Buyers of a mid-price cylinder vacuum cleaner want one floor head for the whole house. It has to glide on carpet, sweep hard floors without scratching them, and change between the two without the user bending down to swap heads. We need a passive combination floor nozzle, packed with the cleaner and sold as a spare: 300,000 a year.

It is pushed to and fro, steered by twisting the wand, led under beds and sometimes stepped on. It meets grit, hair and dry household dust.

It fits our present wand, a tube 32.0 to 32.1 mm across with a round 8 mm hole centred 10 mm from its end. The wand must lock in and come free by hand. With the wand upright, the head parks in the cleaner's T-slot, which is open at the top: throat 4 mm wide, lips 5 mm thick, space behind them 14 mm wide and 4 mm deep.

The maker is a plastics moulder that assembles by hand with simple fixtures. Slides in its moulds can move only square to each other.

| Target | Value |
|---|---|
| Width | 240 to 310 mm |
| Mass | 500 g at most |
| Height up to the wand's socket, wand low and led off sideways | 75 mm at most |
| Airway behind the mouth | 22 mm bore or more, at any tilt |
| Wand movement | 55° of tilt; 90° of turn each way |
| Hard edges above a hard floor | 1 mm or more |
| Force to change the setting | 20 N at most |
| Shoe on the top or selector | 100 N, setting unmoved |
| Wand levering the head off the floor | 3 N m |
| Pull on the locked wand | 100 N |
| Force to free the wand | 20 N at most |
| Suction when blocked | 25 kPa |
| Factory cost | 4 euros at most |

The designer's answer:

## What the floor and the wand ask

Two demands pull against each other. Carpet wants a broad, smooth sole at floor level. A hard floor wants that sole lifted and something soft in its place. So the soft parts must move, and in their low position they must also carry the front of the head.

The severe loads come from people. A shoe puts 100 N on the roof or the selector. A wand levering the head off the floor puts 3 N m into the neck. A stop 12 mm from the tilt axis then sees 3000 / 12 = 250 N, or 125 N on each side. A blocked head puts 25 kPa on every wall of the airway.

## Choices that shape the head

| Question | Chosen | Rejected, and why |
|---|---|---|
| How does air cross the tilting joint? | Bellows hose inside a yoke | Hollow drum with a sliding seal: a 44 mm drum with a 22 mm port needs about 44 mm of sealed arc for 55°. It fits, but the seal rubs in grit |
| How do the bristles come down? | Frame swinging on a rear rod | Frame sliding on posts: 250 mm long on guides about 13 mm high, it would cock when pushed off centre |
| What glides on carpet? | Moulded ABS glide | A 1 mm steel face: 270 × 70 × 1 × 0.00785 = 148 g more, so 568 g against 500 |
| How is the hose held? | Cuffs stretched over beads | Clamps: 600,000 a year to buy and fit by hand, against the 4 euro aim |

## A sole that is mostly out of the way

The head is 275 mm wide. Only a ramped glide round the cross channel comes down to 0.5 mm above the floor; a skid under the hose lies 2.5 mm up and the rest of the sole 4.5 mm. The channel is 20 mm wide at the middle and open at both ends. Four grooves lead into it from the front edge. A hood gathers the air into a duct of 28.6 mm bore.

Two 40 mm wheels share their axis with the yoke, so the wand's push enters at axle height, 20 mm up.

## Swapping bristles for glide

The carrier holds three bristle strips in front and two rubber lips behind. Its rod lies 62.8 mm behind the bristles. A swing of 4.2° lowers them by 62.8 × sin 4.2° = 4.6 mm: from 2.0 mm inside the glide to about 2.5 mm beyond it. The lips, nearer the rod, drop less. That suits the head, which then stands about 1° nose-up on bristles and wheels.

A slider moves 34 mm across the head. Its two cams fall 4.4 mm over 26 mm, then step back to a flat seat at 3.9 mm. The floor's load on that flat cannot drive the slider back, and the 0.5 mm crest is the detent. Friction holds the carpet setting. The cams are part of the slider, which saves a piece. Two bearers on the sole stand 0.2 mm under the slider to take a shoe's weight.

## A neck that bends and turns

The yoke carries the forces; the hose only bends and seals. Ten ribs grow from 35.5 to 44 mm across, with a 0.7 mm wall. The narrowest bore is 27 − 2 × 0.7 = 25.6 mm. At full tilt the rib tops, 30.5 mm above the pivot, close by 30.5 × 1.08 rad / 10 = 3.3 mm a rib, against 5.5 mm between crests. Lower in the folds the room is smaller, so a sample must show that they stay apart.

Behind the hose, a spigot turns in the yoke's collar with 0.4 mm of play over 32 mm. A split ring takes the pull and a shoulder the push. The 33° bend of the elbow turns a twist of the wand into steering. Socket and spigot therefore need cores 33° apart, which this shop's slides cannot draw. We mould the spigot first and the elbow over it.

## Locking the wand

A rocking latch drops a 6.4 mm tooth into the wand's 8 mm hole. Its pivot lies 6.2 mm further out than the point of load, so a pull draws the tooth in. The 2 mm pin sees 100 / (2 × 3.14) = 16 MPa in shear. The lever also covers the window in the socket. Opposite the latch, a flange on a web enters the cleaner's T-slot, nose first.

## Materials and processes at 300,000 a year

Moulds pay for themselves at this volume, so shape goes into the mouldings and little is left to fit.

| Piece | Material and process | What the process asks |
|---|---|---|
| Housing | ABS, injection moulded | Walls of 2.2 mm, openings shut off by the core |
| Sole | ABS, injection moulded | Duct and skid drawn to the rear by one slide; pins for the pivot holes |
| Front strip, carrier, knob | ABS, injection moulded | Dovetails, grooves and hollows along the draw |
| Yoke | ABS, injection moulded, painted silver | Drawn along the collar; pins for the pivot holes |
| Slider, latch, swivel ring | Acetal, injection moulded | Thin sections; it slides well and springs back |
| Elbow, spigot, latch cover | PP, injection moulded | Elbow over spigot; cover welded on, its energy director still to be drawn |
| Wheels | PP with TPE tyres moulded over | Parted through the web |
| Hose | LDPE, blow moulded | Rounded folds, ends cut off |
| Pivot pins | Steel, cold headed, zinc plated | Small head, plain shank |
| Latch pin | Steel wire, cut and blackened | Chamfered ends, no head |
| Return and latch springs | Spring steel, coiled | Plain coils |
| Lips, thread lifters | EPDM rubber and felt, die cut | One thickness |

Bristle strips with steel backs, six 3.5 × 13 screws and one 2.9 × 9.5 knob screw are bought.

## Building from the sole up

1. Glue the thread lifters to the sole, and the bristles and lips into the carrier.
2. Fit spring, latch and pin to the elbow; weld the cover over the pin.
3. Slide the yoke onto the spigot, snap in the ring, and push the hose onto the yoke.
4. Push the hose's front cuff onto the duct. Set the wheels between their cheeks and slip in the pivot pins.
5. Stand the return springs on the sole, lay the carrier on them and drop in the front strip.
6. Put the slider into the housing and screw the knob to it from below.
7. Close the housing. It traps pins, rod and strip. Drive six screws from below.

## Does it meet the brief?

| Target | Verdict |
|---|---|
| Width | Met: 275 mm, within 240 to 310 |
| Mass | Met by calculation: 420 g of 500 |
| Height | Met: 66 mm of 75, at the socket's mouth |
| Airway | Straight, 25.6 mm; bent, an estimated 25 mm, to be tested |
| Tilt and turn | Met: 62° against 55°; 90° each way from upright |
| Hard edges | To be tested: 1.6 mm as drawn at the glide's rear edge; play and load take about 0.4 |
| Setting force | To be tested: about 11 N estimated |
| No bending down | Not shown: the knob is laid out for a finger. Try it with a shoe; if that fails, it needs a taller knob or a pedal |
| Shoe, 100 N | Flat cam seats hold the setting; strength to be tested, with about 29 MPa estimated in the carrier and 24 in the roof, against a yield of 42 |
| Levering, 3 N m | To be tested: about 25 MPa estimated at the stops |
| Pull, 100 N | To be tested: the latch closes under load |
| Freeing force | To be tested: about 13 N estimated |
| Suction, 25 kPa | To be tested: the hose is estimated to stand 50 kPa or more |
| Wand fit | Clears the widest wand by 0.1 mm at nominal size: 32.2 mm at the shoulder, 32.3 over the guide ribs. Moulding scatter can use that up, so correct the core from samples |
| T-slot | Clears at nominal size: flange 13 × 2.8 mm in 14 × 4, web 2.4 in 4, gap 7.2 for lips of 5; try it in the cleaner |
| Cost | Not costed: pieces, moulds and labour must be summed before release; unclamped cuffs, cams on the slider and bought bristles serve it |

The weak spots are known. Moulding scatter of about 0.3 mm, and creep if the head is left for months in the hard-floor setting, both eat into the bristles' reach. Check on samples that they leave 1 mm under hard edges, and lengthen the strips if they don't. On carpet the lips lie level with the glide, not above it; if they drag, they must be thinner. The roof suits a brief step, not a lasting load. The lower tilt stop meets its cheek in a sharp corner, so it needs a radius there, and a first sample should be cycled against it. The hose's life at full tilt is unproven; the cleaner's maker must name the number of tilts to test. The swivel's play lets the elbow rock 0.7° and leaks a little air.

design.py (build123d, millimetres) builds the pieces and their assembly, and ends with product, the parts list, where each made piece names the folder of its shop programs. Its other words: bodies: what moves as one, the first standing still; joins: how the copies of a body hold; joints: a tree, each at 0 in the pose drawn; after: joints that move first; holds_by: the pair that keeps a setting, or hand, or load; stops: copies that meet at the end of a range; followers: pushed along until they touch; rolls: how it runs on the floor; springs: their two ends; order: each copy with the way it comes from, and how far; show: about six seconds of the product at work; along: threaded on before the wire is fixed; flexes: a piece that bends as the hinge; part_of: the larger machine; carries: the load of its use; yearly: how many are made in a year; spec: the ratings, loads, sizes and flows of such a product. Part 1 of 2:

FILE: design.py
"""Combination floor nozzle: sliding brush selector, tilting yoke with a hose, swivelling elbow with a wand latch."""
import functools
import math

from build123d import *


WALL, MID_WALL, DRAFT, PLAY = 2.2, 1.5, 1, 0.3
TAPER = 0.011  # of bores and spigots, a side
PIN_PLAY = 0.2  # of the pins in their holes
SIDES = (1, -1)
RIDE = 4  # the head's pieces are measured from this height above the floor
HEAD = Pos(0, 0, RIDE)

# Housing. Plans are (x, y) on the right side; profiles are (y, z in the middle, drop toward the sides).
HALF_WIDTH, SKIRT_Z, LEAN = 137.5, 1, 3
WING_END, WING_BACK = 72, 90
WING_PROFILE = [(-2, 20.5, 0), (12, 25, 1), (28, 29.5, 1.8), (48, 32.5, 2.4), (70, 33.3, 2.6), (96, 32, 2.6)]
CENTRE_SIDE, CENTRE_BACK, CENTRE_LEAN = [(60.7, 2.2), (75, 58), (77.5, 124)], 135, 0.1
CENTRE_PROFILE = [(0, 19.5, 0), (12, 26.5, 0.8), (26, 33.5, 1.8), (45, 41, 3), (65, 45.3, 4.3), (85, 46.7, 6), (104, 45, 8.5), (120, 38.5, 10), (137, 22, 10)]
NOTCH_X, NOTCH_Y, HOSE_ARCH = 37.8, 80, (22, 24, 44.6)  # half width, spring and crown of the arch
PANEL, PANEL_WALL = [(37, 84), (35.5, 46), (0, 43.3)], 2.7
WELL_FLOOR, WELL_TOP = (28.5, 10, 22.5, 20), (37, 8.7, 23.8, 36)  # half length, front, rear, height
DOT_Y, ENGRAVED = 32, 0.5
STRIP_X, STRIP_TOP_X, STRIP_H, STRIP_T, STRIP_LIFT, STRIP_GAP = 127.5, 123, 17, 2.3, 0.8, PLAY
STRIP_TOP = SKIRT_Z + STRIP_H - 0.2
FRONT = Plane((0, 0, SKIRT_Z), x_dir=(1, 0, 0), z_dir=(0, -1, math.tan(math.radians(LEAN))))
DOVETAIL_X, DOVETAIL = (-112, -56, 0, 56, 112), [(0.7, 2), (0.7, 3.3), (2.5, 4.8), (2.5, 7)]  # half width, y

# Sole. Only its glide, round the channel, comes down to the floor.
SOLE_Z, SOLE_TOP, GLIDE_Z = 0.5, 2.8, 0.5 - RIDE
SOLE_T = SOLE_TOP - SOLE_Z
GLIDE = [(128.5, 15.2, 54.5, GLIDE_Z), (132.5, 10, 66, SOLE_Z)]  # as the well
SKID, SKID_END = [(37, 50, 126, -1.5), (39, 50, 130, SOLE_Z)], 128  # under the hose
SKID_TOP = Plane(Pos(0, 45, 0.9) * Rot(-0.55, 0, 0))
CHANNEL = [(30, 23, 43, 6), (140, 30, 42, 1)]  # x, front, rear, height
HOOD = [(30, 23, 43, -RIDE), (26, 23.5, 42.8, 8), (20, 29, 42.6, 18), (16.5, 38.5, 42.3, 33)]  # as the well
DUCT_D, DUCT_BORE, DUCT_Y, DUCT_Z = 35.6, 28.6, (40.5, 51), 19.9
DUCT, DUCT_TOP = Pos(0, 0, DUCT_Z) * Rot(90, 180, 0), Plane(Pos(0, 40, 35) * Rot(20, 0, 0))
LIFTER, LIFTER_Y = (46, 6, 1.5), (18.5, 49.5)
GROOVE_X, GROOVE_W, GROOVE_Z = (43, 86), 11, 0
UPSTAND = [(2.5, SOLE_TOP), (5.5, SOLE_TOP), (5.35, 15), (3.15, 15)]  # y, z
STAY, STAY_Z = [(21.2, 43), (23.8, 43), (23.8, 54), (35.2, 76), (42, 71), (43.4, 73.2), (36.9, 78.4), (36.9, 99), (34.3, 99), (34.3, 80), (21.2, 54.6)], 24
STOP_X, STOP_WALL = 28, 2.8
BEARER_X, BEARER_Y, BEARER_GAP = 24, (13.4, 22), 0.2
SCREWS = [(120, 36, 14.5), (46, 34, 21.5), (46, 71, 30.5)]  # x, y, height of the joint
SCREW_SEAT, PILOT_D, PILOT_DEPTH, POCKET_D = 2, 2.8, 12.3, 7.6

# Brush carrier
ROD_Y, ROD_Z, ROD_D, DECK = 72, 15, 4, (14, 16)
ARM_X, ARM_W, ARM_RIB_Z, RAIL_X = (60, 104), 8, 20.5, 125
BRUSH_X, BRUSH_Y, BRUSH_L, BRUSH_H, BRUSH_BACK = (-86, 0, 86), 9.2, 76, 15.5, 3
LIP_X, LIP_Y, LIP = 75, 49.5, (98, 17.5, 1.5)
PAD_Y, PAD_Z, PAD_R, CUP_D = 17.5, 19, 6, 13
SPRING_D, SPRING_WIRE, SPRING_FREE, SPRING_L = 7, 0.6, 23, 16

# Selector
STROKE, SLIDER_X, SLIDER_Y, SLIDER_T = 34, 82, (7.5, 25), 2
SPINE = [(-37, 37), (22.6, 24.8), (25, 16.4)]  # x, y and z of the rib under the slider's rear edge
KNOB_Y, KNOB_W, POINTER_W, KNOB_SEAT, KNOB_BROW = 16.3, 19, 11.5, 20, 4
KNOB_PROFILE = [(10.3, 19), (11.3, 33), (36.8, 41.5), (37, 38.9), (23.2, 33), (22, 19)]
PLATE = Plane(Pos(0, KNOB_Y, 22.6) * Rot(16, 0, 0))
CAM_W, CAM = 2.4, [(-5, 0), (3, 0), (29, 4.4), (30.5, 4.4), (33, 3.9), (39, 3.9)]  # travel, drop: ramp, crest and seat

# Neck. Its z runs along the hose from above the pivot, and its y points up.
PIVOT_Y, WHEEL_D, REST, RISE, TILT = 105, 40, 6, 8.5, 62
PIVOT = Vector(0, PIVOT_Y, WHEEL_D / 2 - RIDE)
NECK = Pos(PIVOT) * Rot(REST, 0, 0) * Pos(0, 0, RISE) * Rot(90, 180, 0)
YOKE_ROWS = [(-20, 34, 29.6, 3, 3.4), (10, 33.2, 28.6, 2.9, 3.6), (42, 31.7, 27.3, 2.6, 3.2), (64, 29.2, 25.9, 2.4, 2.8), (82, 25.5, 23.8, 2.2, 2.5)]  # z, half width, half height, fullness, wall
ARCH, BEVEL = [(-3, -15), (4.5, -2), (8.5, 13), (14, 25), (20, 34), (25.3, 38.8)], (29, 55)  # y, z of the rim above the hose
HEEL = [(-11, -14.5), (-11.3, -8.5), (-16.5, -4), (-17, 22), (-31, 42)]  # the rim below the hose, which meets the stops
COLLAR_END, SLEEVE_START, SLEEVE_D = YOKE_ROWS[-1][0], 50, 38
SEAT_D, SEAT_Z = 33, (-40.3, -58)  # of the hose on the duct
HOSE_D, HOSE_ROOT_D, RIB_PITCH, RIBS, LAST_RIB = (35.5, 44), (27, 29), 8.3, 10, 42  # first and last rib
CREST_W, ROOT_W, FOLD_R = 2.8, 2.4, 0.8  # deep U folds stay round under suction and bend easily
HOSE_Z, HOSE_WALL, GRIP, CUFF_MOUTH = (-51, 63), 0.7, 0.45, 0.8  # the cuffs are stretched by GRIP a side; their mouths are wider than their seats
LEAD_IN, BEAD = [(0, -0.7), (2.5, 0)], [(4, 0.25), (5, 0.25), (5.5, 0)]  # along the seat, height
WHEEL_X, WHEEL_W, HUB_W, TYRE_T = 48.6, 12, 22.4, 2.2
PIN_D, PIN_L, PIN_HEAD, PIN_POINT, CHEEKS = 5, 36, (8, 1.5), (0.8, 1.5), [(34.2, 37.2), (60, 63.2)]

# Elbow. It is measured from the socket's mouth: z runs out of it, and x points to the latch.
ELBOW_D, BEND_Z, BEND, BEND_R, ELBOW_L = 37.2, 99, 33, 30, 99
MOUTH = Pos(0, 0, BEND_Z) * Rot(0, BEND, 0) * Pos(0, 0, ELBOW_L)
SOCKET_D, SOCKET_DEPTH, SOCKET_TAPER = 32.2, 55, 0.0095  # the 32 mm vacuum wand slides in to the shoulder
GUIDE_D, GUIDE_W, GUIDES = 32.3, 2.4, 6  # ribs that steady the wand at the mouth
SPIGOT_D, SPIGOT_BORE, SPIGOT_Z, SWIVEL_PLAY, LAP_D, BEND_BORE = 33, 28.6, (44.5, BEND_Z - 2.5), 0.4, 32.6, 30
ELBOW_ORIGIN = Pos((MOUTH.inverse() * Pos(0, 0, SPIGOT_Z[1])).position)  # the middle of the spigot's end, toward which the elbow shrinks
RING_D, RING_BORE, RING_T, RING_Z = 36.2, 31.4, 3, 46.8
POD_W, POD_WALL, POD_TOP, SEAM = 21, 1.9, [(26, -60), (30.3, -32), (30, -14)], [(14, -26.5), (28, -31), (32, -31)]
ARROW, ARROW_DEPTH = [(18.6, -38), (23, -41.5), (18.6, -49.5)], 0.2  # sunk in the cover's flanks
HOOK_X, HOOK_W, HOOK_WEB, HOOK_Z = -28.6, 13, 2.4, (-72.5, 3)
HOOK_NOSE = (-68, -56)  # tip and shoulder of the flange's rounded nose
SKIRT, BUTTON_W = [(27.5, -30.4), (18.4, -26), (22.6, -16.2), (22.6, -10)], 15.2
LATCH_PIVOT, LATCH_PIN, LATCH_W, LATCH_SWING = (21.7, -34.5), (2, 16), 11.4, 11
LUG_R, LUG_Y, LAND_X, LAND_Z, WINDOW_D = 3.2, (5.9, 8.1), 18.8, (-51.5, -38.5), 8.6  # the lever lies on the land and shuts the window
WAND_HOLE_Z = 10 - SOCKET_DEPTH  # a round 8 mm hole, 10 from the wand's end
TOOTH_D, TOOTH_Z = 6.4, WAND_HOLE_Z + 0.6  # it swings into the hole with the wand up to 1 short of the shoulder
TOOTH_RAMP = [(19, -39.8), (14.3, -45), (14.3, -50), (19, -50)]
LEVER_UNDER = [(LAND_X, -52), (LAND_X, -39.5), (19.1, -36), (19.4, -32.4), (22, -31.6), (26, -27.6)]
LEVER_OVER = [(27.5, -28), (27.5, -30.4), (24.6, -33), (23.8, -36), (22.4, -38), (21.6, -46), (20.6, -52)]
LATCH_SEAT, LATCH_SPRING_D, LATCH_SPRING_WIRE, LATCH_SPRING_FREE, LATCH_SPRING_L = (LAND_X, -22), 5, 0.6, 11.5, 9

UP = (Align.CENTER, Align.CENTER, Align.MIN)
DOWN = (Align.CENTER, Align.CENTER, Align.MAX)


def about(middle, width):
    return middle - width / 2, middle + width / 2


def block(x, y, z, taper=DRAFT, corner=0):
    """A block between pairs of x, y and z that narrows from the first z to the second."""
    with BuildPart() as part:
        with BuildSketch(Plane((sum(x) / 2, sum(y) / 2, z[0]), x_dir=(1, 0, 0), z_dir=(0, 0, z[1] - z[0]))) as foot:
            Rectangle(abs(x[1] - x[0]), abs(y[1] - y[0]))
            if corner:
                fillet(foot.vertices(), corner)
        extrude(amount=abs(z[1] - z[0]), taper=taper)
    return part.part


def post(d, z, at=(0, 0), slope=TAPER):
    """A round post or bore, d across at the first z, that narrows toward the second."""
    height = abs(z[1] - z[0])
    return Solid.make_cone(d / 2, d / 2 - slope * height, height, Plane((*at, z[0]), z_dir=(0, 0, z[1] - z[0])))


def prism(plane, points, width):
    """An outline on the plane, drawn out to both sides."""
    with BuildPart() as part:
        with BuildSketch(plane):
            Polygon(*points, align=None)
        extrude(amount=width / 2, both=True)
    return part.part


def cuff_seat(d, start, end, bead):
    """A seat for the hose, from its free end over lead-in and bead to its root."""
    line = [(d / 2 + TAPER * along + high, start + math.copysign(along, end - start)) for along, high in (*LEAD_IN, *bead, (abs(end - start), 0))]
    with BuildPart() as seat:
        with BuildSketch(Plane.XZ):
            Polygon((0, start), *line, (0, end), align=None)
        revolve(axis=Axis.Z)
    return seat.part


def funnel(levels, corner, grow=0):
    """Rounded rectangles (half length, front, rear, height), one above the other."""
    with BuildPart() as part:
        for half, front, rear, z in levels:
            with BuildSketch(Plane.XY.offset(z)), Locations((0, (front + rear) / 2)):
                RectangleRounded(2 * (half + grow), rear - front + 2 * grow, corner + grow)
        loft(ruled=True)
    return part.part


def both(*shapes):
    """Shapes of the right side, and their mirror images."""
    return [*shapes, *(shape.mirror(Plane.YZ) for shape in shapes)]


def under_roof(profile, half, inset):
    """All that lies under a crowned top."""
    sections = []
    for x in (-half, 0, half):
        curve = Edge.make_spline([(x, y, z - drop * abs(x) / half) for y, z, drop in profile])
        points = [curve @ (i / 10) + (curve % (i / 10)).rotate(Axis.X, -90) * inset for i in range(11)]
        foot = Wire.make_polygon([points[-1], (x, points[-1].Y, -9), (x, points[0].Y, -9), points[0]], close=False)
        sections.append(Wire([Edge.make_spline(points), *foot.edges()]))
    return Solid.make_loft(sections)


def centre_roof(inset):
    return under_roof(CENTRE_PROFILE, 80, inset)


def wing_plan(inset):
    with BuildSketch() as plan:
        with BuildLine():
            ends = Polyline((-HALF_WIDTH, WING_END), (-HALF_WIDTH, 0), (HALF_WIDTH, 0), (HALF_WIDTH, WING_END))
            ThreePointArc(ends @ 1, (0, WING_BACK), ends @ 0)
        make_face()
        fillet(plan.vertices().group_by(Axis.Y)[0], 7)
        fillet(plan.vertices().group_by(Axis.Y)[-1], 14)
        offset(amount=-inset)
    return plan.sketch


def centre_plan(inset):
    with BuildSketch() as plan:
        with BuildLine():
            points = [(x - inset, y + inset * inward) for (x, y), inward in zip(CENTRE_SIDE, (0.5, 0, -0.75))]
            right, left = ThreePointArc(*points), ThreePointArc(*((-x, y) for x, y in points))
            Line(left @ 0, right @ 0)
            ThreePointArc(right @ 1, (0, CENTRE_BACK - inset), left @ 1)
        make_face()
        fillet(plan.vertices().group_by(Axis.Y)[-1], 20 - inset)
    return plan.sketch


@functools.cache
def housing_body(inset):
    """Wings and raised centre less the notch for the neck, inset from the outer skin."""
    with BuildPart() as wings:
        extrude(Pos(0, 0, SKIRT_Z) * wing_plan(inset), 40, dir=(0, 0, 1), taper=LEAN)
        add(under_roof(WING_PROFILE, 140, inset), mode=Mode.INTERSECT)
        fillet(wings.faces().sort_by(Axis.Z)[-1].edges(), 3 - inset)
    with BuildPart() as body:
        loft([Pos(0, 0, SKIRT_Z + rise) * centre_plan(inset + rise * CENTRE_LEAN) for rise in (0, 50)])
        add(centre_roof(inset), mode=Mode.INTERSECT)
        if inset < WALL:
            fillet(body.faces().sort_by(Axis.Z)[-1].edges().sort_by(Axis.Y)[1:], 2 - inset)
        add(wings.part)
        add(block(about(0, 2 * (NOTCH_X + inset)), (NOTCH_Y - inset, 150), (0, 60), -DRAFT, 2 + inset), mode=Mode.SUBTRACT)
    return body.part


def strip_outline(grow):
    with BuildSketch() as outline:
        x, top_x, top = STRIP_X + grow, STRIP_TOP_X + grow, STRIP_H + grow
        Polygon((-x, -1), (x, -1), (top_x, top), (-top_x, top), align=None)
        fillet(outline.vertices().group_by(Axis.Y)[-1], 4 + grow)
    return outline.sketch


def hose_arch():
    """The hose's way through the notch's front wall; its crown slopes as the raised hose does."""
    half, spring, crown = HOSE_ARCH
    with BuildPart() as arch:
        with BuildSketch(Plane.XZ.offset(-NOTCH_Y)):
            with BuildLine():
                top = ThreePointArc((-half, spring), (0, crown), (half, spring))
                Polyline(top @ 1, (half + 1, 0), (-half - 1, 0), top @ 0)
            make_face()
        extrude(amount=3, both=True)
        split(bisect_by=Plane(Pos(0, NOTCH_Y, crown) * Rot(28, 0, 0)), keep=Keep.BOTTOM)
    return arch.part


def housing_openings():
    """What is open toward the sole: for the front strip, the hose, the stays and the wheels' hubs."""
    front = extrude(FRONT.offset(2) * strip_outline(STRIP_GAP), -(2 + STRIP_T + 0.05))
    hubs = block((NOTCH_X - 2, NOTCH_X + 5), about(PIVOT_Y, 12.5), (0, PIVOT.Z + 6))
    floor = block(about(0, 2 * (NOTCH_X + 4)), (NOTCH_Y - 5, CENTRE_BACK + 2), (0, SOLE_TOP))
    stays = block((NOTCH_X - 7, NOTCH_X + 4), about(NOTCH_Y, 9), (0, STAY_Z + 0.6))
    return [front, hose_arch(), floor, *both(hubs, stays)]


def make_housing():
    openings, well = housing_openings(), funnel([WELL_FLOOR, WELL_TOP], 3)
    reach = SLIDER_X + STROKE / 2
    with BuildPart() as fittings:
        # fence that guides and stops the slider
        add(block(about(0, 2 * reach + 3), (SLIDER_Y[0] - 1.7, SLIDER_Y[1] + 1.7), (17, 36), -DRAFT))
        add(block(about(0, 2 * reach + 0.2), (SLIDER_Y[0] - PLAY, SLIDER_Y[1] + PLAY), (17, 36)), mode=Mode.SUBTRACT)
        add(block(about(0, 2 * WELL_TOP[0] + 6), (0, 30), (17, 37)), mode=Mode.SUBTRACT)
        split(bisect_by=PLATE.offset(-SLIDER_T - PLAY))
        # wall of the well, and a rib each side of where a cam is loaded
        ribs = [block(about(ARM_X[0] + 3 * side, 1.2), about(KNOB_Y, 20), (17, 36), -DRAFT) for side in SIDES]
        for shape in (funnel([WELL_FLOOR, WELL_TOP], 3, 1.8), *both(*ribs)):
            add(shape.split(PLATE))
        # a thicker roof under the sunk panel, where it spans the hose
        add(block(about(0, 2 * NOTCH_X), (PANEL[2][1] - 1, NOTCH_Y), (30, 50)) - centre_roof(PANEL_WALL + ENGRAVED))
        # webs that keep the pivot pins in and the carrier's rod down, and screw bosses
        add(both(block((CHEEKS[1][1] + PIN_HEAD[1] + PLAY, 80), about(PIVOT_Y, 1.1), (PIVOT.Z - 4, 50), -0.6)))
        add(both(block(about(sum(ARM_X) / 2, 1.2), about(ROD_Y, 8), (ROD_Z + ROD_D / 2 + 0.2, 36), -DRAFT)))
        add(both(*(post(7, (z, 50), (x, y), -TAPER) for x, y, z in SCREWS)))
        add(housing_body(MID_WALL), mode=Mode.INTERSECT)
    with BuildPart() as engraving:
        with BuildSketch(Plane.XY.offset(30)) as panel:
            with BuildLine():
                rear, corner, front = PANEL
                sides = Polyline((-corner[0], corner[1]), (-rear[0], rear[1]), rear, corner)
                ThreePointArc(sides @ 1, front, sides @ 0)
            make_face()
            fillet(panel.vertices().group_by(Axis.Y)[0], 3)
            with Locations(*((side * STROKE / 2, DOT_Y) for side in SIDES)):
                Circle(1.2)  # the marks that the pointer's window is set over
        extrude(amount=20)
        add(centre_roof(ENGRAVED), mode=Mode.SUBTRACT)
    with BuildPart() as housing:
        add(housing_body(0))
        add(well, mode=Mode.SUBTRACT)
        rims = housing.edges().filter_by(lambda edge: abs(edge.center().X) < NOTCH_X + 1 and edge.center().Y > SLIDER_Y[0] and edge.bounding_box().min.Z > WELL_FLOOR[3] + 1)
        fillet(rims, 0.8)
        add(housing_body(WALL), mode=Mode.SUBTRACT)
        add(fittings.part - well)
        add([engraving.part, *openings], mode=Mode.SUBTRACT)
        add(both(*(post(PILOT_D, (z, z + PILOT_DEPTH), (x, y)) for x, y, z in SCREWS)), mode=Mode.SUBTRACT)
    return housing.part


def dovetails(grow):
    """Ribs behind the front strip, which drop into the sole's upstand."""
    half = [(x + grow, y - grow / 2) for x, y in DOVETAIL]
    with BuildPart() as ribs:
        with BuildSketch(Plane.XY.offset(STRIP_TOP + 1)), Locations(*((x, 0) for x in DOVETAIL_X)):
            Polygon(*half, *((-x, y) for x, y in half[::-1]), align=None)
        extrude(amount=STRIP_TOP + 1 - SOLE_TOP, dir=(0, 0, -1), taper=0.55)
    return ribs.part


def make_front_strip():
    with BuildPart() as strip:
        extrude(FRONT * strip_outline(0), -STRIP_T)
        add(dovetails(0))
        add(block(about(0, 2 * HALF_WIDTH), (-1, UPSTAND[1][0]), (STRIP_TOP, SKIRT_Z + STRIP_LIFT), 0.6), mode=Mode.INTERSECT)
    return strip.part


def airway(wall):
    """The cross channel, the hood over its mouth and the grooves that draw dirt in from the front edge, grown by a wall."""
    stations = [(-x, *rest) for x, *rest in CHANNEL[::-1]] + CHANNEL
    sections = [Wire.make_polygon([(x, front - wall, -RIDE), (x, front - wall + (z + RIDE) / 6, z + wall), (x, rear + wall - (z + RIDE) / 20, z + wall), (x, rear + wall, -RIDE)]) for x, front, rear, z in stations]
    *lower, (half, front, rear, top) = [(half, front - 0.3, rear + 0.3, z) for half, front, rear, z in HOOD]
    grooves = [block(about(x, GROOVE_W + 3 * wall), (0, CHANNEL[1][1] + 2), (-RIDE, GROOVE_Z + wall), 20) for x in GROOVE_X]
    return [Solid.make_loft(sections, ruled=True), funnel([*lower, (half, front, rear, top + wall)], 1.5, wall), *both(*grooves)]


def sole_room():
    """The hollow over the glide and the skid."""
    glide = Pos(0, 0, SOLE_T) * funnel(GLIDE, 4) - block(about(0, STAY[0][0] + STAY[1][0]), (HOOD[0][2], 70), (-RIDE, 5))
    return glide + block(about(0, 2 * CHEEKS[0][0] + 2), (HOOD[0][2], 150), (-RIDE, SOLE_TOP), 0).split(SKID_TOP)


def sole_slots():
    """For the bristles, the lips and the wheels."""
    strips = [(about(x, BRUSH_L + 2), about(BRUSH_Y + 0.5, 5)) for x in BRUSH_X] + [(about(side * LIP_X, LIP[0] + 2), about(LIP_Y + 0.7, 4)) for side in SIDES]
    wheels = [block(about(side * WHEEL_X, WHEEL_W + 4), about(PIVOT_Y, WHEEL_D - 6), (-RIDE, SOLE_TOP), corner=4) for side in SIDES]
    return [block(x, y, (-RIDE, SOLE_TOP), corner=1) for x, y in strips] + wheels


def screw_pockets():
    return both(*(post(POCKET_D, (z - SCREW_SEAT, 0), (x, y), -TAPER) for x, y, z in SCREWS))


def duct_bore():
    return (DUCT * post(DUCT_BORE, (DUCT_Y[1] + 17, DUCT_Y[0] + 0.5))).split(DUCT_TOP.offset(-2), keep=Keep.BOTTOM)


def pin_hole():
    return Solid.make_cylinder((PIN_D + PIN_PLAY) / 2, HALF_WIDTH, Plane(PIVOT + (CHEEKS[0][0] - 1, 0, 0), z_dir=(1, 0, 0)))


def heel_at(tilt, edge, share):
    """(y, z) of a point on an edge of the yoke's lower rim."""
    a, b = (Vector(0, *p) for p in HEEL[edge:edge + 2])
    point = PIVOT + ((NECK * Pos(a + (b - a) * share)).position - PIVOT).rotate(Axis.X, tilt)
    return point.Y, point.Z

def tilt_stop():
    """A box on the inner cheek: its front wall stops the raised yoke, its rear wall the lowered one."""
    foot, front, rest, rear = heel_at(TILT, 0, -0.4), heel_at(TILT, 0, 0.8), heel_at(0, 2, 0.65), heel_at(0, 2, 0.9)
    side = prism(Plane.YZ, [foot, front, (PIVOT_Y + 8, front[1]), rest, rear, (rear[0] + 0.5, foot[1])], 200)
    pocket = block((STOP_X + STOP_WALL, CHEEKS[0][0] + 0.1), (front[0] + STOP_WALL - 0.5, rear[0] - STOP_WALL), (-1, 20), -DRAFT)
    return (block((STOP_X, CHEEKS[0][1] - 0.1), (PIVOT_Y - 9, SKID_END), (-1, 20)) & side) - pocket


def stays():
    """From each inner cheek to the hood and to the rear pillar."""
    with BuildPart() as stay:
        with BuildSketch(Plane.XY.offset(GLIDE_Z + 2)):
            Polygon(*STAY, align=None)
        extrude(amount=STAY_Z - GLIDE_Z - 2, dir=(0, 0, 1), taper=0.6)
        split(bisect_by=Plane(Pos(0, STAY[0][1], STAY_Z - 9) * Rot(20, 0, 0)), keep=Keep.BOTTOM)
    return both(stay.part)


def make_sole():
    floor, inside = GLIDE_Z + SOLE_T, block(about(0, 2 * (HALF_WIDTH - WALL - PLAY)), (12, PIVOT_Y), (SOLE_TOP - 1, 50), LEAN)
    with BuildPart() as sole:
        extrude(Pos(0, 0, SOLE_Z) * (wing_plan(WALL + PLAY) + centre_plan(WALL + PLAY)), SOLE_T, dir=(0, 0, 1))
        add([funnel(GLIDE, 4), funnel(SKID, 4)])
        add([sole_room() - airway(WALL) - stays(), block(about(0, 2 * CHEEKS[0][0] + 2), (SKID_END, 150), (-RIDE, 5), 0)], mode=Mode.SUBTRACT)
        add([shape & inside for shape in airway(WALL)[:2] + stays()])
        # duct: level, with a seat in line with the hose that has its bead on the upper half
        add((DUCT * post(DUCT_D, DUCT_Y[::-1], slope=-TAPER)).split(DUCT_TOP, keep=Keep.BOTTOM))
        for bead, half in ((BEAD, Keep.TOP), ([], Keep.BOTTOM)):
            add((NECK * cuff_seat(SEAT_D, *SEAT_Z, bead).split(Plane.ZX, keep=half)).split(Plane.ZX.offset(DUCT_Y[1])))
        # upstand that backs and holds the front strip
        add((prism(Plane.YZ, UPSTAND, 2 * STRIP_X) & block(about(0, 2 * STRIP_X - 14), (0, 9), (SOLE_TOP, 20))) - dovetails(0.1))
        # bearers that take a foot's weight on the knob, notched for the cams
        bearer = block(about(BEARER_X, 2), BEARER_Y, (floor, 30), 0.6).split(PLATE.offset(-SLIDER_T - BEARER_GAP), keep=Keep.BOTTOM)
        add(both(bearer - block(about(BEARER_X, 4), about(PAD_Y, CAM_W + 1), (PAD_Z - CAM[2][1] - 0.8, 30), -DRAFT)))
        # screw pillars, spring posts, and cradles for the carrier's rod
        add(both(*(post(POCKET_D + 3.6, (z, SOLE_TOP - 1), (x, y), -TAPER) for x, y, z in SCREWS)))
        add(both(*(post(d, (floor, DECK[1] - SPRING_L + high), (ARM_X[0], PAD_Y)) for d, high in ((SPRING_D + 1, 0), (4.4, 3)))))
        cradles = [about(x + way * (ARM_W / 2 + 1.5), 2.4) for x, way in zip(ARM_X, SIDES)]
        add(both(*(block(x, about(ROD_Y, 10), (SOLE_TOP, ROD_Z + ROD_D / 2)) for x in cradles)))
        for side in SIDES:
            with BuildSketch(Plane.YZ.offset(side * sum(ARM_X) / 2)), Locations((ROD_Y, ROD_Z + 2)):
                SlotCenterToCenter(4, ROD_D + PLAY, rotation=90)
        extrude(amount=(ARM_X[1] - ARM_X[0]) / 2, both=True, mode=Mode.SUBTRACT)
        # cheeks for the pivot pins, and the stops of the tilt
        cheek = prism(Plane.YZ, [(PIVOT_Y - 17, 0), (PIVOT_Y + 18, 0), (PIVOT_Y + 6, STAY_Z), (PIVOT_Y - 7, STAY_Z)], 200)
        add(both(*(block(x, about(PIVOT_Y, 40), (z, 30), 0.6) & cheek for x, z in zip(CHEEKS, (0, SOLE_TOP))), tilt_stop()))
        beds = [block(about(0, LIFTER[0] + PLAY), about(y, LIFTER[1] + PLAY), (-RIDE, LIFTER[2] - RIDE), 0) for y in LIFTER_Y]
        add([*airway(0), duct_bore(), *screw_pockets(), *both(pin_hole()), *sole_slots(), *beds], mode=Mode.SUBTRACT)
        add(both(*(post(3.9, (z, z - SCREW_SEAT - 1), (x, y)) for x, y, z in SCREWS)), mode=Mode.SUBTRACT)
    return sole.part


def spring_cups():
    return both(post(SPRING_D + 0.6, (DECK[0] - 1, DECK[1]), (ARM_X[0], PAD_Y)))


def make_carrier():
    rails = [((-RAIL_X, RAIL_X), BRUSH_Y, BRUSH_BACK), *((about(side * LIP_X, LIP[0]), LIP_Y, LIP[2]) for side in SIDES)]
    with BuildPart() as carrier:
        # a front rail for the bristles and two rear rails for the lips, grooved from below
        for x, y, groove in rails:
            add(block(x, about(y, groove + 3.6), DECK, 0))
            add(block(x, about(y, groove + 3.6), (DECK[0], 9)))
            add(block(about(sum(x) / 2, x[1] - x[0] + 2), about(y, groove + 0.1), (DECK[0], 8), -DRAFT), mode=Mode.SUBTRACT)
        # ribbed arms back to the pivot rod
        for x in ARM_X:
            ribs = [block(about(x + 2.8 * side, 1.6), (PAD_Y + 2.6, ROD_Y - 3), (DECK[1], ARM_RIB_Z)) for side in SIDES]
            add(both(block(about(x, ARM_W), (BRUSH_Y, ROD_Y), DECK, 0), *ribs))
        add(both(Solid.make_cylinder(ROD_D / 2, ARM_X[1] - ARM_X[0] + ARM_W, Plane((ARM_X[0] - ARM_W / 2, ROD_Y, ROD_Z), z_dir=(1, 0, 0)))))
        # spring cups, each with a ridge for its cam
        cup = (ARM_X[0], PAD_Y)
        ridge = Solid.make_cylinder(PAD_R, 4.4, Plane((ARM_X[0], PAD_Y - 2.2, PAD_Z - PAD_R), z_dir=(0, 1, 0))).split(Plane.XY.offset(PAD_Z - 1.4))
        add(both(post(CUP_D, (DECK[0], PAD_Z - 1.2), cup), ridge))
        add(spring_cups(), mode=Mode.SUBTRACT)
    return carrier.part


def make_bristle_strip():
    with BuildPart() as strip:
        Box(BRUSH_L, BRUSH_BACK, 4, align=DOWN)
        Box(BRUSH_L, BRUSH_BACK - 0.8, BRUSH_H, align=DOWN)
    return strip.part


def make_lip():
    with BuildPart() as lip:
        with BuildSketch():
            RectangleRounded(*LIP[:2], 1)
        extrude(amount=LIP[2])
    return lip.part


def make_thread_lifter():
    with BuildPart() as lifter:
        with BuildSketch():
            RectangleRounded(*LIFTER[:2], 1)
        extrude(amount=LIFTER[2])
    return lifter.part


def make_spring(d, wire, length):
    with BuildPart() as spring:
        Cylinder(d / 2, length, align=UP)
        Cylinder(d / 2 - wire, length, align=UP, mode=Mode.SUBTRACT)
    return spring.part


def make_return_spring():
    return make_spring(SPRING_D, SPRING_WIRE, SPRING_L)


def make_latch_spring():
    return make_spring(LATCH_SPRING_D, LATCH_SPRING_WIRE, LATCH_SPRING_L)


def slider_hole():
    return post(3.3, (15, 25), (0, KNOB_Y))


def make_slider():
    with BuildPart() as slider:
        add(block(about(0, 2 * SLIDER_X), SLIDER_Y, (10, 30), 0).split(PLATE.offset(-SLIDER_T)))
        # two cams that slope the same way, the seat of the knob's screw and a stiffening rib
        for side in SIDES:
            start = side * ARM_X[0] - STROKE / 2
            cam = [(start + travel, PAD_Z - drop) for travel, drop in CAM]
            wall = block((cam[0][0] + 0.1, cam[-1][0] - 0.1), about(PAD_Y, CAM_W), (25, 10))
            add(wall & prism(Plane.XZ, [*cam, (cam[-1][0], 25), (cam[0][0], 25)], 100))
        add([post(7, (25, KNOB_SEAT - 0.5), (0, KNOB_Y)), block(*SPINE)])
        split(bisect_by=PLATE, keep=Keep.BOTTOM)
        add(slider_hole(), mode=Mode.SUBTRACT)
    return slider.part


def knob_room():
    """The hollow in the knob, round its screw boss and rib."""
    room = block(about(0, KNOB_W - 3.6), (12.2, 20.3), (19, 40), 2) & prism(Plane.YZ, [(10, 19), (10, 28), (14.5, 32.1), (22, 34.6), (22, 19)], 30)
    return room - post(5.8, (18, 40), (0, KNOB_Y), -TAPER) - block((-1.6, 1.6), (10, 22), (18, 40), -DRAFT) + post(2.3, (19, 30.6), (0, KNOB_Y))


def knob_window():
    return funnel([(3.2, 28.5, 34, 33), (5.2, 25, 35, 42)], 1)


def make_knob():
    with BuildPart() as knob:
        with BuildSketch(Plane.YZ) as side:
            Polygon(*KNOB_PROFILE, align=None)
            fillet(side.vertices().sort_by_distance((*KNOB_PROFILE[1], 0))[0], KNOB_BROW)
        extrude(amount=KNOB_W, both=True)
        with BuildSketch(Plane.XY.offset(18)):
            plan = [(KNOB_W / 2 + 0.3, 9), (KNOB_W / 2 + 0.3, 22), (POINTER_W / 2 + 1, 38)]
            Polygon(*plan, *((-x, y) for x, y in plan[::-1]), align=None)
        extrude(amount=30, taper=2.5, mode=Mode.INTERSECT)
        split(bisect_by=PLATE)
        skin = knob.faces().filter_by(lambda face: face.normal_at().Z > 0)
        edges = [edge for edge in knob.edges() if sum(edge in face.edges() for face in skin) == 2]
        fillet([edge for edge in edges if edge.center().Y > KNOB_Y or abs(edge.center().X) > 1], 1.2)
        add([knob_room(), knob_window()], mode=Mode.SUBTRACT)
    return knob.part


@functools.cache
def yoke_body(share):
    """The yoke's shell before it is cut open, inset by that share of its wall."""
    sections, turns = [], [math.radians(t - 90) for t in range(0, 360, 15)]
    for z, a, b, n, wall in YOKE_ROWS:
        reach = [(abs(math.cos(t) / (a - share * wall)) ** n + abs(math.sin(t) / (b - share * wall)) ** n) ** (-1 / n) for t in turns]
        sections.append(Wire([Edge.make_spline([(r * math.cos(t), r * math.sin(t), z) for r, t in zip(reach, turns)], periodic=True)]))
    return Solid.make_loft(sections)


def yoke_side(arch=ARCH):
    """All that lies behind the yoke's rim, seen from the side."""
    with BuildPart() as side:
        with BuildSketch(Plane.YZ) as profile:
            with BuildLine():
                Polyline(arch[0], *HEEL, (-60, HEEL[-1][1] + 5), (-60, 120), (60, 120), (60, BEVEL[1] + 5), BEVEL, arch[-1])
                Spline(*arch)
            make_face()
            fillet(profile.vertices().sort_by_distance((*arch[-1], 0))[0], 4)
        extrude(amount=70, both=True)
    return side.part


def collar_bore():
    return post(SPIGOT_D + SWIVEL_PLAY, (SLEEVE_START, COLLAR_END + 1), slope=-TAPER)


def yoke_hole():
    return Solid.make_cylinder((PIN_D + PIN_PLAY) / 2, 60, Plane((26, -RISE, 0), z_dir=(1, 0, 0)))


def make_yoke():
    with BuildPart() as yoke:
        add(yoke_body(0))
        add(yoke_side(), mode=Mode.INTERSECT)
        skin = yoke.faces().sort_by(SortBy.AREA)[-1]
        fillet(skin.edges().filter_by(lambda edge: edge.bounding_box().min.Z > COLLAR_END - 1 or edge.bounding_box().min.Y > HEEL[0][0] / 2), 1.5)
        add(yoke_body(1).split(Plane.XY.offset(COLLAR_END - 2.5), keep=Keep.BOTTOM), mode=Mode.SUBTRACT)
        # sleeve: the hose's cuff outside, the elbow's spigot inside
        add(cuff_seat(SLEEVE_D, SLEEVE_START, COLLAR_END - 1, BEAD))
        add([collar_bore(), *both(yoke_hole())], mode=Mode.SUBTRACT)
    return yoke.part


def bellows(inset):
    """Folds that grow from the duct to the collar, between plain ends, inset from their outside."""
    front, rear = (d / 2 - GRIP + HOSE_WALL for d in (SEAT_D, SLEEVE_D))
    roots, crests = [(rear, LAST_RIB + 2.6)], [(front, SEAT_Z[0] + 1)]  # corners, before they are rounded
    for k in range(RIBS):
        root, crest = (first / 2 + (last - first) / 2 * k / (RIBS - 1) for first, last in (HOSE_ROOT_D, HOSE_D))
        z = LAST_RIB - RIB_PITCH * (RIBS - 1 - k)
        roots += [(root, corner) for corner in about(z - RIB_PITCH / 2, ROOT_W)]
        crests += [(crest, corner) for corner in about(z, CREST_W)]
    wave = sorted(roots + crests, key=lambda corner: corner[1])
    ends = HOSE_Z[0] - inset, HOSE_Z[1] + inset
    with BuildPart() as body:
        with BuildSketch(Plane.XZ) as half:
            Polygon((-5, ends[0]), (front, ends[0]), *wave, (rear, ends[1]), (-5, ends[1]), align=None)
            for corners, radius in ((roots, FOLD_R), (crests, FOLD_R + HOSE_WALL)):
                fillet([half.vertices().sort_by_distance((*corner, 0))[0] for corner in corners], radius)
            offset(amount=-inset, kind=Kind.INTERSECTION)
            split(bisect_by=Plane.YZ)
        revolve(axis=Axis.Z)
    return body.part


def hose_body(inset):
    """The folds and two cuffs. Each cuff follows its seat, with a groove for the bead and a lead-in at the mouth."""
    grow = 2 * (HOSE_WALL - inset)
    seats = [cuff_seat(d - 2 * GRIP + grow, start, end, BEAD) for d, start, end in ((SEAT_D, SEAT_Z[0], HOSE_Z[0]), (SLEEVE_D, SLEEVE_START, HOSE_Z[1]))]
    return bellows(inset) + seats + [post(d + CUFF_MOUTH + grow, (z, z + way * 2), slope=0.5) for d, z, way in zip((SEAT_D, SLEEVE_D), HOSE_Z, SIDES)]


def make_hose():
    with BuildPart() as hose:
        add(hose_body(0))
        add(hose_body(HOSE_WALL), mode=Mode.SUBTRACT)
    return hose.part


def make_swivel_ring():
    with BuildPart() as ring:
        with BuildSketch():
            Circle(RING_D / 2)
            Circle(RING_BORE / 2, mode=Mode.SUBTRACT)
            Rectangle(RING_D, 2, align=(Align.MIN, Align.CENTER), mode=Mode.SUBTRACT)
        extrude(amount=RING_T)
    return ring.part


@functools.cache
def pod(inset):
    """The shape that the latch's cover and its button share, inset from their outside."""
    with BuildPart() as body:
        with BuildSketch(Plane.XZ):
            with BuildLine():
                top = ThreePointArc(*((r - inset, z + inset) for r, z in POD_TOP))
                Polyline(top @ 1, (12, POD_TOP[-1][1] + 1 + inset), (12, POD_TOP[0][1] - 3 + inset), top @ 0)
            make_face()
        revolve(axis=Axis.Z)
        with BuildSketch(Plane.YZ.offset(12)):
            Rectangle(POD_W - 2 * inset, 200)
        extrude(amount=25, taper=2, mode=Mode.INTERSECT)
        fillet(body.edges().filter_by(lambda edge: edge.bounding_box().max.X > 20), 2 - inset / 2)
    return body.part


def tube():
    """The straight part of the elbow, run on."""
    return Solid.make_cylinder(ELBOW_D / 2, 2 * ELBOW_L, Plane.XY.offset(-ELBOW_L))


def window():
    return Plane.YZ * post(WINDOW_D, (LAND_X + 1, 14), (0, WAND_HOLE_Z - 0.2))


def between_lugs():
    return Plane.YZ * block(about(0, 2 * LUG_Y[0] - 0.2), (LAND_Z[0] - 1, LATCH_SEAT[1] + 5), (15, 70), -0.6)


def elbow_bore():
    """The socket with its guide ribs and lead-in, and the bore that ends in a ball on the spigot."""
    guides = [Rot(0, 0, (k + 0.5) * 360 / GUIDES) * block((GUIDE_D / 2, ELBOW_D / 2), about(0, GUIDE_W), (-SOCKET_DEPTH, 1), 0) for k in range(GUIDES)]
    socket = post(SOCKET_D, (-SOCKET_DEPTH, 0), slope=-SOCKET_TAPER) - guides + post(GUIDE_D + 1.4, (0, -2), slope=0.5)
    bend = post(BEND_BORE, (-ELBOW_L, 0), slope=-SOCKET_TAPER) + Solid.make_sphere(BEND_BORE / 2, Plane.XY.offset(-ELBOW_L), angle2=0)
    return socket + bend.split(Plane(MOUTH.inverse() * Pos(0, 0, SPIGOT_Z[1])))


def spigot_body():
    """It follows the taper of the collar's bore, so that the long gap bears and throttles the leak."""
    r, groove, lap, shoulder = SPIGOT_D / 2, RING_BORE / 2, LAP_D / 2, COLLAR_END + 0.2
    start, end = SPIGOT_Z
    with BuildPart() as body:
        with BuildSketch(Plane.XZ):
            Polygon((0, start), (groove - 0.1, start), (r, start + 1.4), (r, RING_Z), (groove, RING_Z), (groove, RING_Z + RING_T + PLAY), (r, RING_Z + RING_T + PLAY),
                    (r + TAPER * (shoulder + 1 - SLEEVE_START), shoulder + 1), (lap - 0.4, shoulder + 2), (lap - 0.4, shoulder + 6), (lap, shoulder + 6.5), (lap, end), (0, end), align=None)
        revolve(axis=Axis.Z)
    return body.part


def spigot_bore():
    return post(SPIGOT_BORE, SPIGOT_Z)


def make_spigot():  # slides draw only square to each other, so the elbow is moulded over its spigot
    with BuildPart() as spigot:
        add(spigot_body())
        add(spigot_bore(), mode=Mode.SUBTRACT)
    return spigot.part


def behind_seam():
    return prism(Plane.XZ, [*SEAM, (60, SEAM[-1][1]), (60, 80), (0, 80), (0, SEAM[0][1])], 30)


def hook_plan():
    """The flange narrows to the web at its front end, which leads into the cleaner's T-slot."""
    tip, shoulder = HOOK_NOSE
    with BuildPart() as plan:
        with BuildSketch(Plane.YZ), Locations((0, shoulder)):
            Ellipse(HOOK_W / 2, shoulder - tip)
            Rectangle(HOOK_W, ELBOW_L, align=(Align.CENTER, Align.MIN))
            Rectangle(HOOK_WEB, ELBOW_L)
        extrude(amount=ELBOW_D, both=True)
    return plan.part


def make_elbow():
    collar = MOUTH.inverse() * Pos(0, 0, COLLAR_END + 0.2)
    x, z = LATCH_PIVOT
    with BuildPart() as elbow:
        with BuildLine():
            FilletPolyline((0, 0, 0), (0, 0, -ELBOW_L), collar.position, radius=BEND_R)
        with BuildSketch():
            Circle(ELBOW_D / 2)
        sweep()
        fillet(elbow.faces().sort_by(Axis.Z)[-1].edges(), 0.6)
        # lugs for the latch's pin, the land for its lever and the peg for its spring
        with BuildSketch(Plane.XZ) as lug:
            Polygon((15, z - LUG_R - 2), (x + LUG_R, z - LUG_R), (x + LUG_R, z + LUG_R), (15, z + LUG_R + 1), align=None)
            fillet(lug.vertices().group_by(Axis.X)[-1], LUG_R - 0.5)
        lugs = extrude(amount=LUG_Y[1], both=True, taper=DRAFT, mode=Mode.PRIVATE)
        add([lugs - between_lugs(), Plane.YZ * block(about(0, LATCH_W), LAND_Z, (16, LAND_X), corner=1)])
        add([Plane.YZ * post(d, (16, top), (0, LATCH_SEAT[1])) for d, top in ((LATCH_SPRING_D + 1, LAND_X), (LATCH_SPRING_D - 1.6, LAND_X + 2))])
        # parking hook: a flange on a web, whose grooves are open at both ends
        with BuildSketch(Plane.XZ) as flange:
            front, rear = HOOK_Z
            Polygon((HOOK_X, rear), (HOOK_X, front), (-17, front - 2), (-17, front + 1), (HOOK_X + 2.8, front + 2.6), (HOOK_X + 2.8, rear), align=None)
            fillet(flange.vertices().sort_by_distance((HOOK_X, front, 0))[0], 7)
            fillet(flange.vertices().sort_by_distance((HOOK_X + 2.8, front + 2.6, 0))[0], 4.2)
        add(extrude(amount=HOOK_W / 2, both=True, taper=2, mode=Mode.PRIVATE) & hook_plan())
        add(prism(Plane.XZ, [(HOOK_X + 2, rear - 2), (HOOK_X + 2, front + 4), (HOOK_X + 6, front + 1), (-17, front), (-17, rear - 4)], HOOK_WEB))
        add([elbow_bore(), window(), MOUTH.inverse() * spigot_body()], mode=Mode.SUBTRACT)
        with Locations((x, 0, z)):
            Cylinder((LATCH_PIN[0] + PIN_PLAY) / 2, 30, rotation=(90, 0, 0), mode=Mode.SUBTRACT)
    with BuildPart() as centred:
        add(ELBOW_ORIGIN.inverse() * elbow.part)
    return centred.part


def arrows():
    return (prism(Plane.XZ, ARROW, 100) - Plane.YZ.offset(12) * block(about(0, POD_W - 2 * ARROW_DEPTH), (-70, 0), (0, 25), 2)).solids().sort_by(Axis.Y)


def make_latch_cover():  # it keeps the pin in
    with BuildPart() as cover:
        add(pod(0))
        for room in (behind_seam(), pod(POD_WALL), tube(), *arrows()):
            add(room, mode=Mode.SUBTRACT)
    return cover.part


def latch_width(width):
    return Plane.YZ.offset(14) * block(about(0, width), (-60, -15.6), (0, 20))

def button_room():
    behind_lever = prism(Plane.XZ, [*LEVER_UNDER[-3:], (30, LEVER_UNDER[-1][1] + 0.3), (30, 0), (10, 0), (10, LEVER_UNDER[-3][1])], 30)
    return latch_width(BUTTON_W) & behind_lever & Solid.make_cylinder(POD_TOP[-1][0] - 1.8, 45, Plane.XY.offset(-45))


def tooth_core():
    return Plane.YZ * post(2.8, (23, 17.8), (0, TOOTH_Z - 0.2))


def latch_hole():
    return Plane.ZX * post(LATCH_PIN[0] + 0.1, (-LUG_Y[0], 50), LATCH_PIVOT[::-1], -TAPER)


def make_latch():
    seat = Plane((LATCH_SEAT[0] + LATCH_SPRING_L, 0, LATCH_SEAT[1]), z_dir=(-1, 0, 0))
    tooth = [Plane.YZ * post(TOOTH_D + more, (20, 10), (0, TOOTH_Z), slope) for more, slope in ((0.1, TAPER), (1.4, 0.2))]
    with BuildPart() as latch:
        # dimpled button, its skirts cut away so that it can sink
        add(pod(0))
        add(prism(Plane.XZ, [(33, SKIRT[0][1] + 0.2), *SKIRT, (33, SKIRT[-1][1])], 30), mode=Mode.INTERSECT)
        with Locations(*(Rot(0, 0, 11 * k) * Pos(31.3, 0, -27 + 3.3 * row) for k in (-1, 0, 1) for row in range(4))):
            Sphere(1.4, mode=Mode.SUBTRACT)
        # lever, round cored tooth with a tapered tip, and the spring's seat and peg
        add(prism(Plane.XZ, LEVER_UNDER + LEVER_OVER, 30) & latch_width(LATCH_W + 0.2))
        add(prism(Plane.XZ, TOOTH_RAMP, 30) & tooth[0] & tooth[1])
        add([button_room(), latch_hole(), tooth_core()], mode=Mode.SUBTRACT)
        add([seat * post(LATCH_SPRING_D + 1, (0, -1.2), slope=-TAPER), seat * post(LATCH_SPRING_D - 1.6, (0, 2.5))])
    return latch.part


def make_wheel():
    bore, rim = (PIN_D + PIN_PLAY) / 2, WHEEL_D / 2 - TYRE_T
    hub, tread = HUB_W / 2, WHEEL_W / 2
    half = [(bore + 0.12, hub), (bore + 2, hub), (bore + 2.2, 1.1), (rim - 2.1, 1.1), (rim - 1.9, tread), (rim - 0.3, tread)]
    with BuildPart() as wheel:
        with BuildSketch(Plane.XZ) as section:
            Polygon((bore, 0), *half, (rim, 0), *((r, -z) for r, z in half[::-1]), align=None)
            fillet(section.vertices().filter_by(lambda v: 1 < abs(v.Y) < 2), 0.8)
        revolve(axis=Axis.Z)
    return wheel.part


def make_tyre():
    r, rim, tread = WHEEL_D / 2, WHEEL_D / 2 - TYRE_T, WHEEL_W / 2
    with BuildPart() as tyre:
        with BuildSketch(Plane.XZ):
            with BuildLine():
                crown = ThreePointArc((r - 1, -tread), (r, 0), (r - 1, tread))
                Polyline(crown @ 1, (rim - 0.3, tread), (rim, 0), (rim - 0.3, -tread), crown @ 0)
            make_face()
        revolve(axis=Axis.Z)
    return tyre.part


def pivot_pin_profile():
    r, head_r, head_h = PIN_D / 2, PIN_HEAD[0] / 2, PIN_HEAD[1]
    return [(0, -PIN_L), (r - PIN_POINT[0], -PIN_L), (r, PIN_POINT[1] - PIN_L), (r, 0), (head_r, 0), (head_r, head_h - 0.4), (head_r - 0.4, head_h), (0, head_h)]


def make_pivot_pin():
    with BuildPart() as pin:
        with BuildSketch(Plane.XZ):
            Polygon(*pivot_pin_profile(), align=None)
        revolve(axis=Axis.Z)
    return pin.part


def make_screw(d, length, head_d, head_h):  # pan head screw for plastics
    with BuildPart() as screw:
        with BuildSketch(Plane.XZ):
            Polygon((0, -length), (d / 10, -length), (d / 2, 0.8 * d - length), (d / 2, 0), (head_d / 2, 0), (head_d / 2, 0.58 * head_h), (head_d / 3, head_h), (0, head_h), align=None)
        revolve(axis=Axis.Z)
    return screw.part


def make_latch_pin():
    with BuildPart() as pin:
        Cylinder(LATCH_PIN[0] / 2, LATCH_PIN[1])
        chamfer(pin.edges().filter_by(GeomType.CIRCLE), 0.2)
    return pin.part


YOKE = HEAD * NECK
SOCKET = YOKE * MOUTH
SELECTOR = HEAD * Pos(STROKE / 2, 0, 0)

if __name__ == "__main__":
    screw, bristles, lip, lifter, spring = make_screw(3.5, 13, 6.6, 2.9), make_bristle_strip(), make_lip(), make_thread_lifter(), make_return_spring()
    wheel, tyre, pin = make_wheel(), make_tyre(), make_pivot_pin()
    axle = lambda x: HEAD * Pos(PIVOT + (x, 0, 0)) * Rot(0, math.copysign(90, x), 0)
    assembly = Compound(children=[
        HEAD * make_housing(),  # Housing-1
        HEAD * make_front_strip(),  # Front strip-1
        HEAD * make_sole(),  # Sole-1
        *[Pos(0, y, 0) * lifter for y in LIFTER_Y],  # Thread lifter
        *[HEAD * Pos(side * x, y, z - SCREW_SEAT) * Rot(180, 0, 0) * screw for x, y, z in SCREWS for side in SIDES],  # Screw
        HEAD * make_carrier(),  # Carrier-1
        *[HEAD * Pos(x, BRUSH_Y, DECK[0]) * bristles for x in BRUSH_X],  # Bristle strip
        *[HEAD * Pos(side * LIP_X, LIP_Y + LIP[2] / 2, DECK[0] - LIP[1] / 2) * Rot(90, 0, 0) * lip for side in SIDES],  # Lip
        *[HEAD * Pos(side * ARM_X[0], PAD_Y, DECK[1] - SPRING_L) * spring for side in SIDES],  # Return spring
        SELECTOR * make_slider(),  # Slider-1
        SELECTOR * make_knob(),  # Knob-1
        SELECTOR * Pos(0, KNOB_Y, KNOB_SEAT - 0.5) * Rot(180, 0, 0) * make_screw(2.9, 9.5, 5.5, 2.4),  # Knob screw-1
        *[axle(side * WHEEL_X) * wheel for side in SIDES],  # Wheel
        *[axle(side * WHEEL_X) * tyre for side in SIDES],  # Tyre
        *[axle(side * CHEEKS[1][1]) * pin for side in SIDES],  # Pivot pin
        YOKE * make_yoke(),  # Yoke-1
        YOKE * make_hose(),  # Hose-1
        YOKE * make_spigot(),  # Spigot-1
        SOCKET * ELBOW_ORIGIN * make_elbow(),  # Elbow-1
        YOKE * Pos(0, 0, RING_Z) * make_swivel_ring(),  # Swivel ring-1
        SOCKET * make_latch(),  # Latch-1
        SOCKET * make_latch_cover(),  # Latch cover-1
        SOCKET * Pos(LATCH_SEAT[0], 0, LATCH_SEAT[1]) * Rot(0, 90, 0) * make_latch_spring(),  # Latch spring-1
        SOCKET * Pos(LATCH_PIVOT[0], 0, LATCH_PIVOT[1]) * Rot(90, 0, 0) * make_latch_pin(),  # Latch pin-1
    ])


def on_head(x, y, z):
    return [x, y, z + RIDE]


def on_socket(x, z):
    return list((SOCKET * Pos(x, 0, z)).position)


def way(frame, x, y, z):
    return list((frame * Pos(x, y, z)).position - frame.position)


def copies(name, count):
    return [f"{name}-{k + 1}" for k in range(count)]


def made(material, finish, **words):
    return {"material": material, "finish": finish, **words}


BLACK, SILVER = "#17191d plastic", "#a9aeb2 plastic"
MADE = {
    "Housing": made("ABS", BLACK), "Front strip": made("ABS", BLACK), "Sole": made("ABS", BLACK), "Carrier": made("ABS", BLACK),
    "Thread lifter": made("felt", "#8a1c1c felt"), "Lip": made("rubber EPDM", "black rubber"), "Return spring": made("spring steel", "steel"),
    "Slider": made("acetal (POM)", SILVER), "Knob": made("ABS", SILVER), "Yoke": made("ABS", "#a9aeb2 paint", inside=BLACK),
    "Wheel": made("PP", BLACK), "Tyre": made("TPE", "dark grey rubber"), "Pivot pin": made("cold-heading steel C10C", "zinc steel"),
    "Hose": made("LDPE", "#08080a plastic", flexible=True),
    "Elbow": made("PP", BLACK), "Spigot": made("PP", BLACK), "Swivel ring": made("acetal (POM)", "white plastic"),
    "Latch": made("acetal (POM)", BLACK), "Latch cover": made("PP", BLACK), "Latch spring": made("spring steel", "steel"), "Latch pin": made("cold-heading steel C10C", "blackened steel"),
}
ALONG_NECK, X, ABOVE, BELOW = way(NECK, 0, 0, 1), [1, 0, 0], [0, 0, 1], [0, 0, -1]
AHEAD, OUTWARD = way(NECK, 0, 0, -1), way(SOCKET, 1, 0, 0)

product = {
    "name": "Combination floor nozzle",
    "yearly": 300000,
    "part_of": "vacuum cleaner",
    "pieces": {
        **{name: {"folder": name.lower().replace(" ", "_"), **words} for name, words in MADE.items()},
        "Bristle strip": {"bought": "strip brush 3 x 15.5 x 76, PA6 bristles in a steel back", "finish": "black plastic", "material": "PA6", "grams": 4},  # the back is steel
        "Screw": {"bought": "TAPPING 3.5x13"}, "Knob screw": {"bought": "TAPPING 2.9x9.5"},
    },
    "bodies": {
        "head": ["Housing-1", "Sole-1"],
        "slider": ["Slider-1", "Knob-1", "Knob screw-1"],
        "carrier": ["Carrier-1", *copies("Bristle strip", 3), *copies("Lip", 2)],
        "right wheel": ["Wheel-1", "Tyre-1"], "left wheel": ["Wheel-2", "Tyre-2"],
        "yoke": ["Yoke-1"],
        "elbow": ["Elbow-1", "Spigot-1", "Swivel ring-1", "Latch cover-1", "Latch pin-1", "Latch spring-1"],
        "latch": ["Latch-1"],
    },
    "joins": [
        *[[copy, "Sole-1", "glue"] for copy in copies("Thread lifter", 2)],
        *[[copy, "Carrier-1", "glue"] for copy in copies("Bristle strip", 3) + copies("Lip", 2)],
        ["Tyre-1", "Wheel-1", "overmould"], ["Tyre-2", "Wheel-2", "overmould"],
        ["Hose-1", "Sole-1", "press"], ["Hose-1", "Yoke-1", "press"],  # stretched on until the beads snap into the cuffs' grooves; suction presses them tighter
        ["Elbow-1", "Spigot-1", "overmould"], ["Swivel ring-1", "Spigot-1", "snap"],
        ["Latch cover-1", "Elbow-1", "weld"],  # ultrasonic; its energy director is left off
    ],
    "joints": [
        # friction keeps the carpet setting and a detent the other, in which bristles, lips and wheels carry the head
        {"name": "select", "type": "slide", "on": "head", "moves": "slider", "at": on_head(STROKE / 2, KNOB_Y, PLATE.origin.Z), "axis": [-1, 0, 0], "range": [0, STROKE], "holds_by": ["Slider-1", "Carrier-1"]},
        {"name": "brush", "type": "hinge", "on": "head", "moves": "carrier", "at": on_head(0, ROD_Y, ROD_Z), "axis": X, "range": [0, 4.8]},
        # the yoke turns on the pivot pins; the hose is no hinge, it only bends between its cuffs
        {"name": "tilt", "type": "hinge", "on": "head", "moves": "yoke", "at": on_head(*PIVOT), "axis": X, "range": [0, TILT], "flexes": "Hose-1", "holds_by": "hand"},
        # the elbow is free at any tilt; only the floor is in the way of a full turn when the neck lies low
        {"name": "swivel", "type": "hinge", "on": "yoke", "moves": "elbow", "at": list(YOKE.position), "axis": ALONG_NECK, "after": {"tilt": 40}, "holds_by": "hand"},
        {"name": "release", "type": "hinge", "on": "elbow", "moves": "latch", "at": on_socket(*LATCH_PIVOT), "axis": way(SOCKET, 0, -1, 0), "range": [0, LATCH_SWING]},
        *[{"name": body, "type": "hinge", "on": "head", "moves": body, "at": on_head(side * WHEEL_X, PIVOT_Y, PIVOT.Z), "axis": X} for body, side in zip(("right wheel", "left wheel"), SIDES)],
    ],
    "stops": [
        *[{"joint": "select", "at": at, "between": ["Slider-1", "Housing-1"]} for at in (0, STROKE)],
        *[{"joint": "tilt", "at": at, "between": ["Yoke-1", "Sole-1"]} for at in (0, TILT)],
        *[{"joint": "release", "at": at, "between": ["Latch-1", "Elbow-1"]} for at in (0, LATCH_SWING)],
    ],
    "rolls": {"along": [0, -1, 0], "wheels": [["right wheel", "Tyre-1"], ["left wheel", "Tyre-2"]]},  # the front slides on the sole or the bristles
    "followers": [{"joint": "brush", "between": ["Carrier-1", "Slider-1"], "toward": -1}],
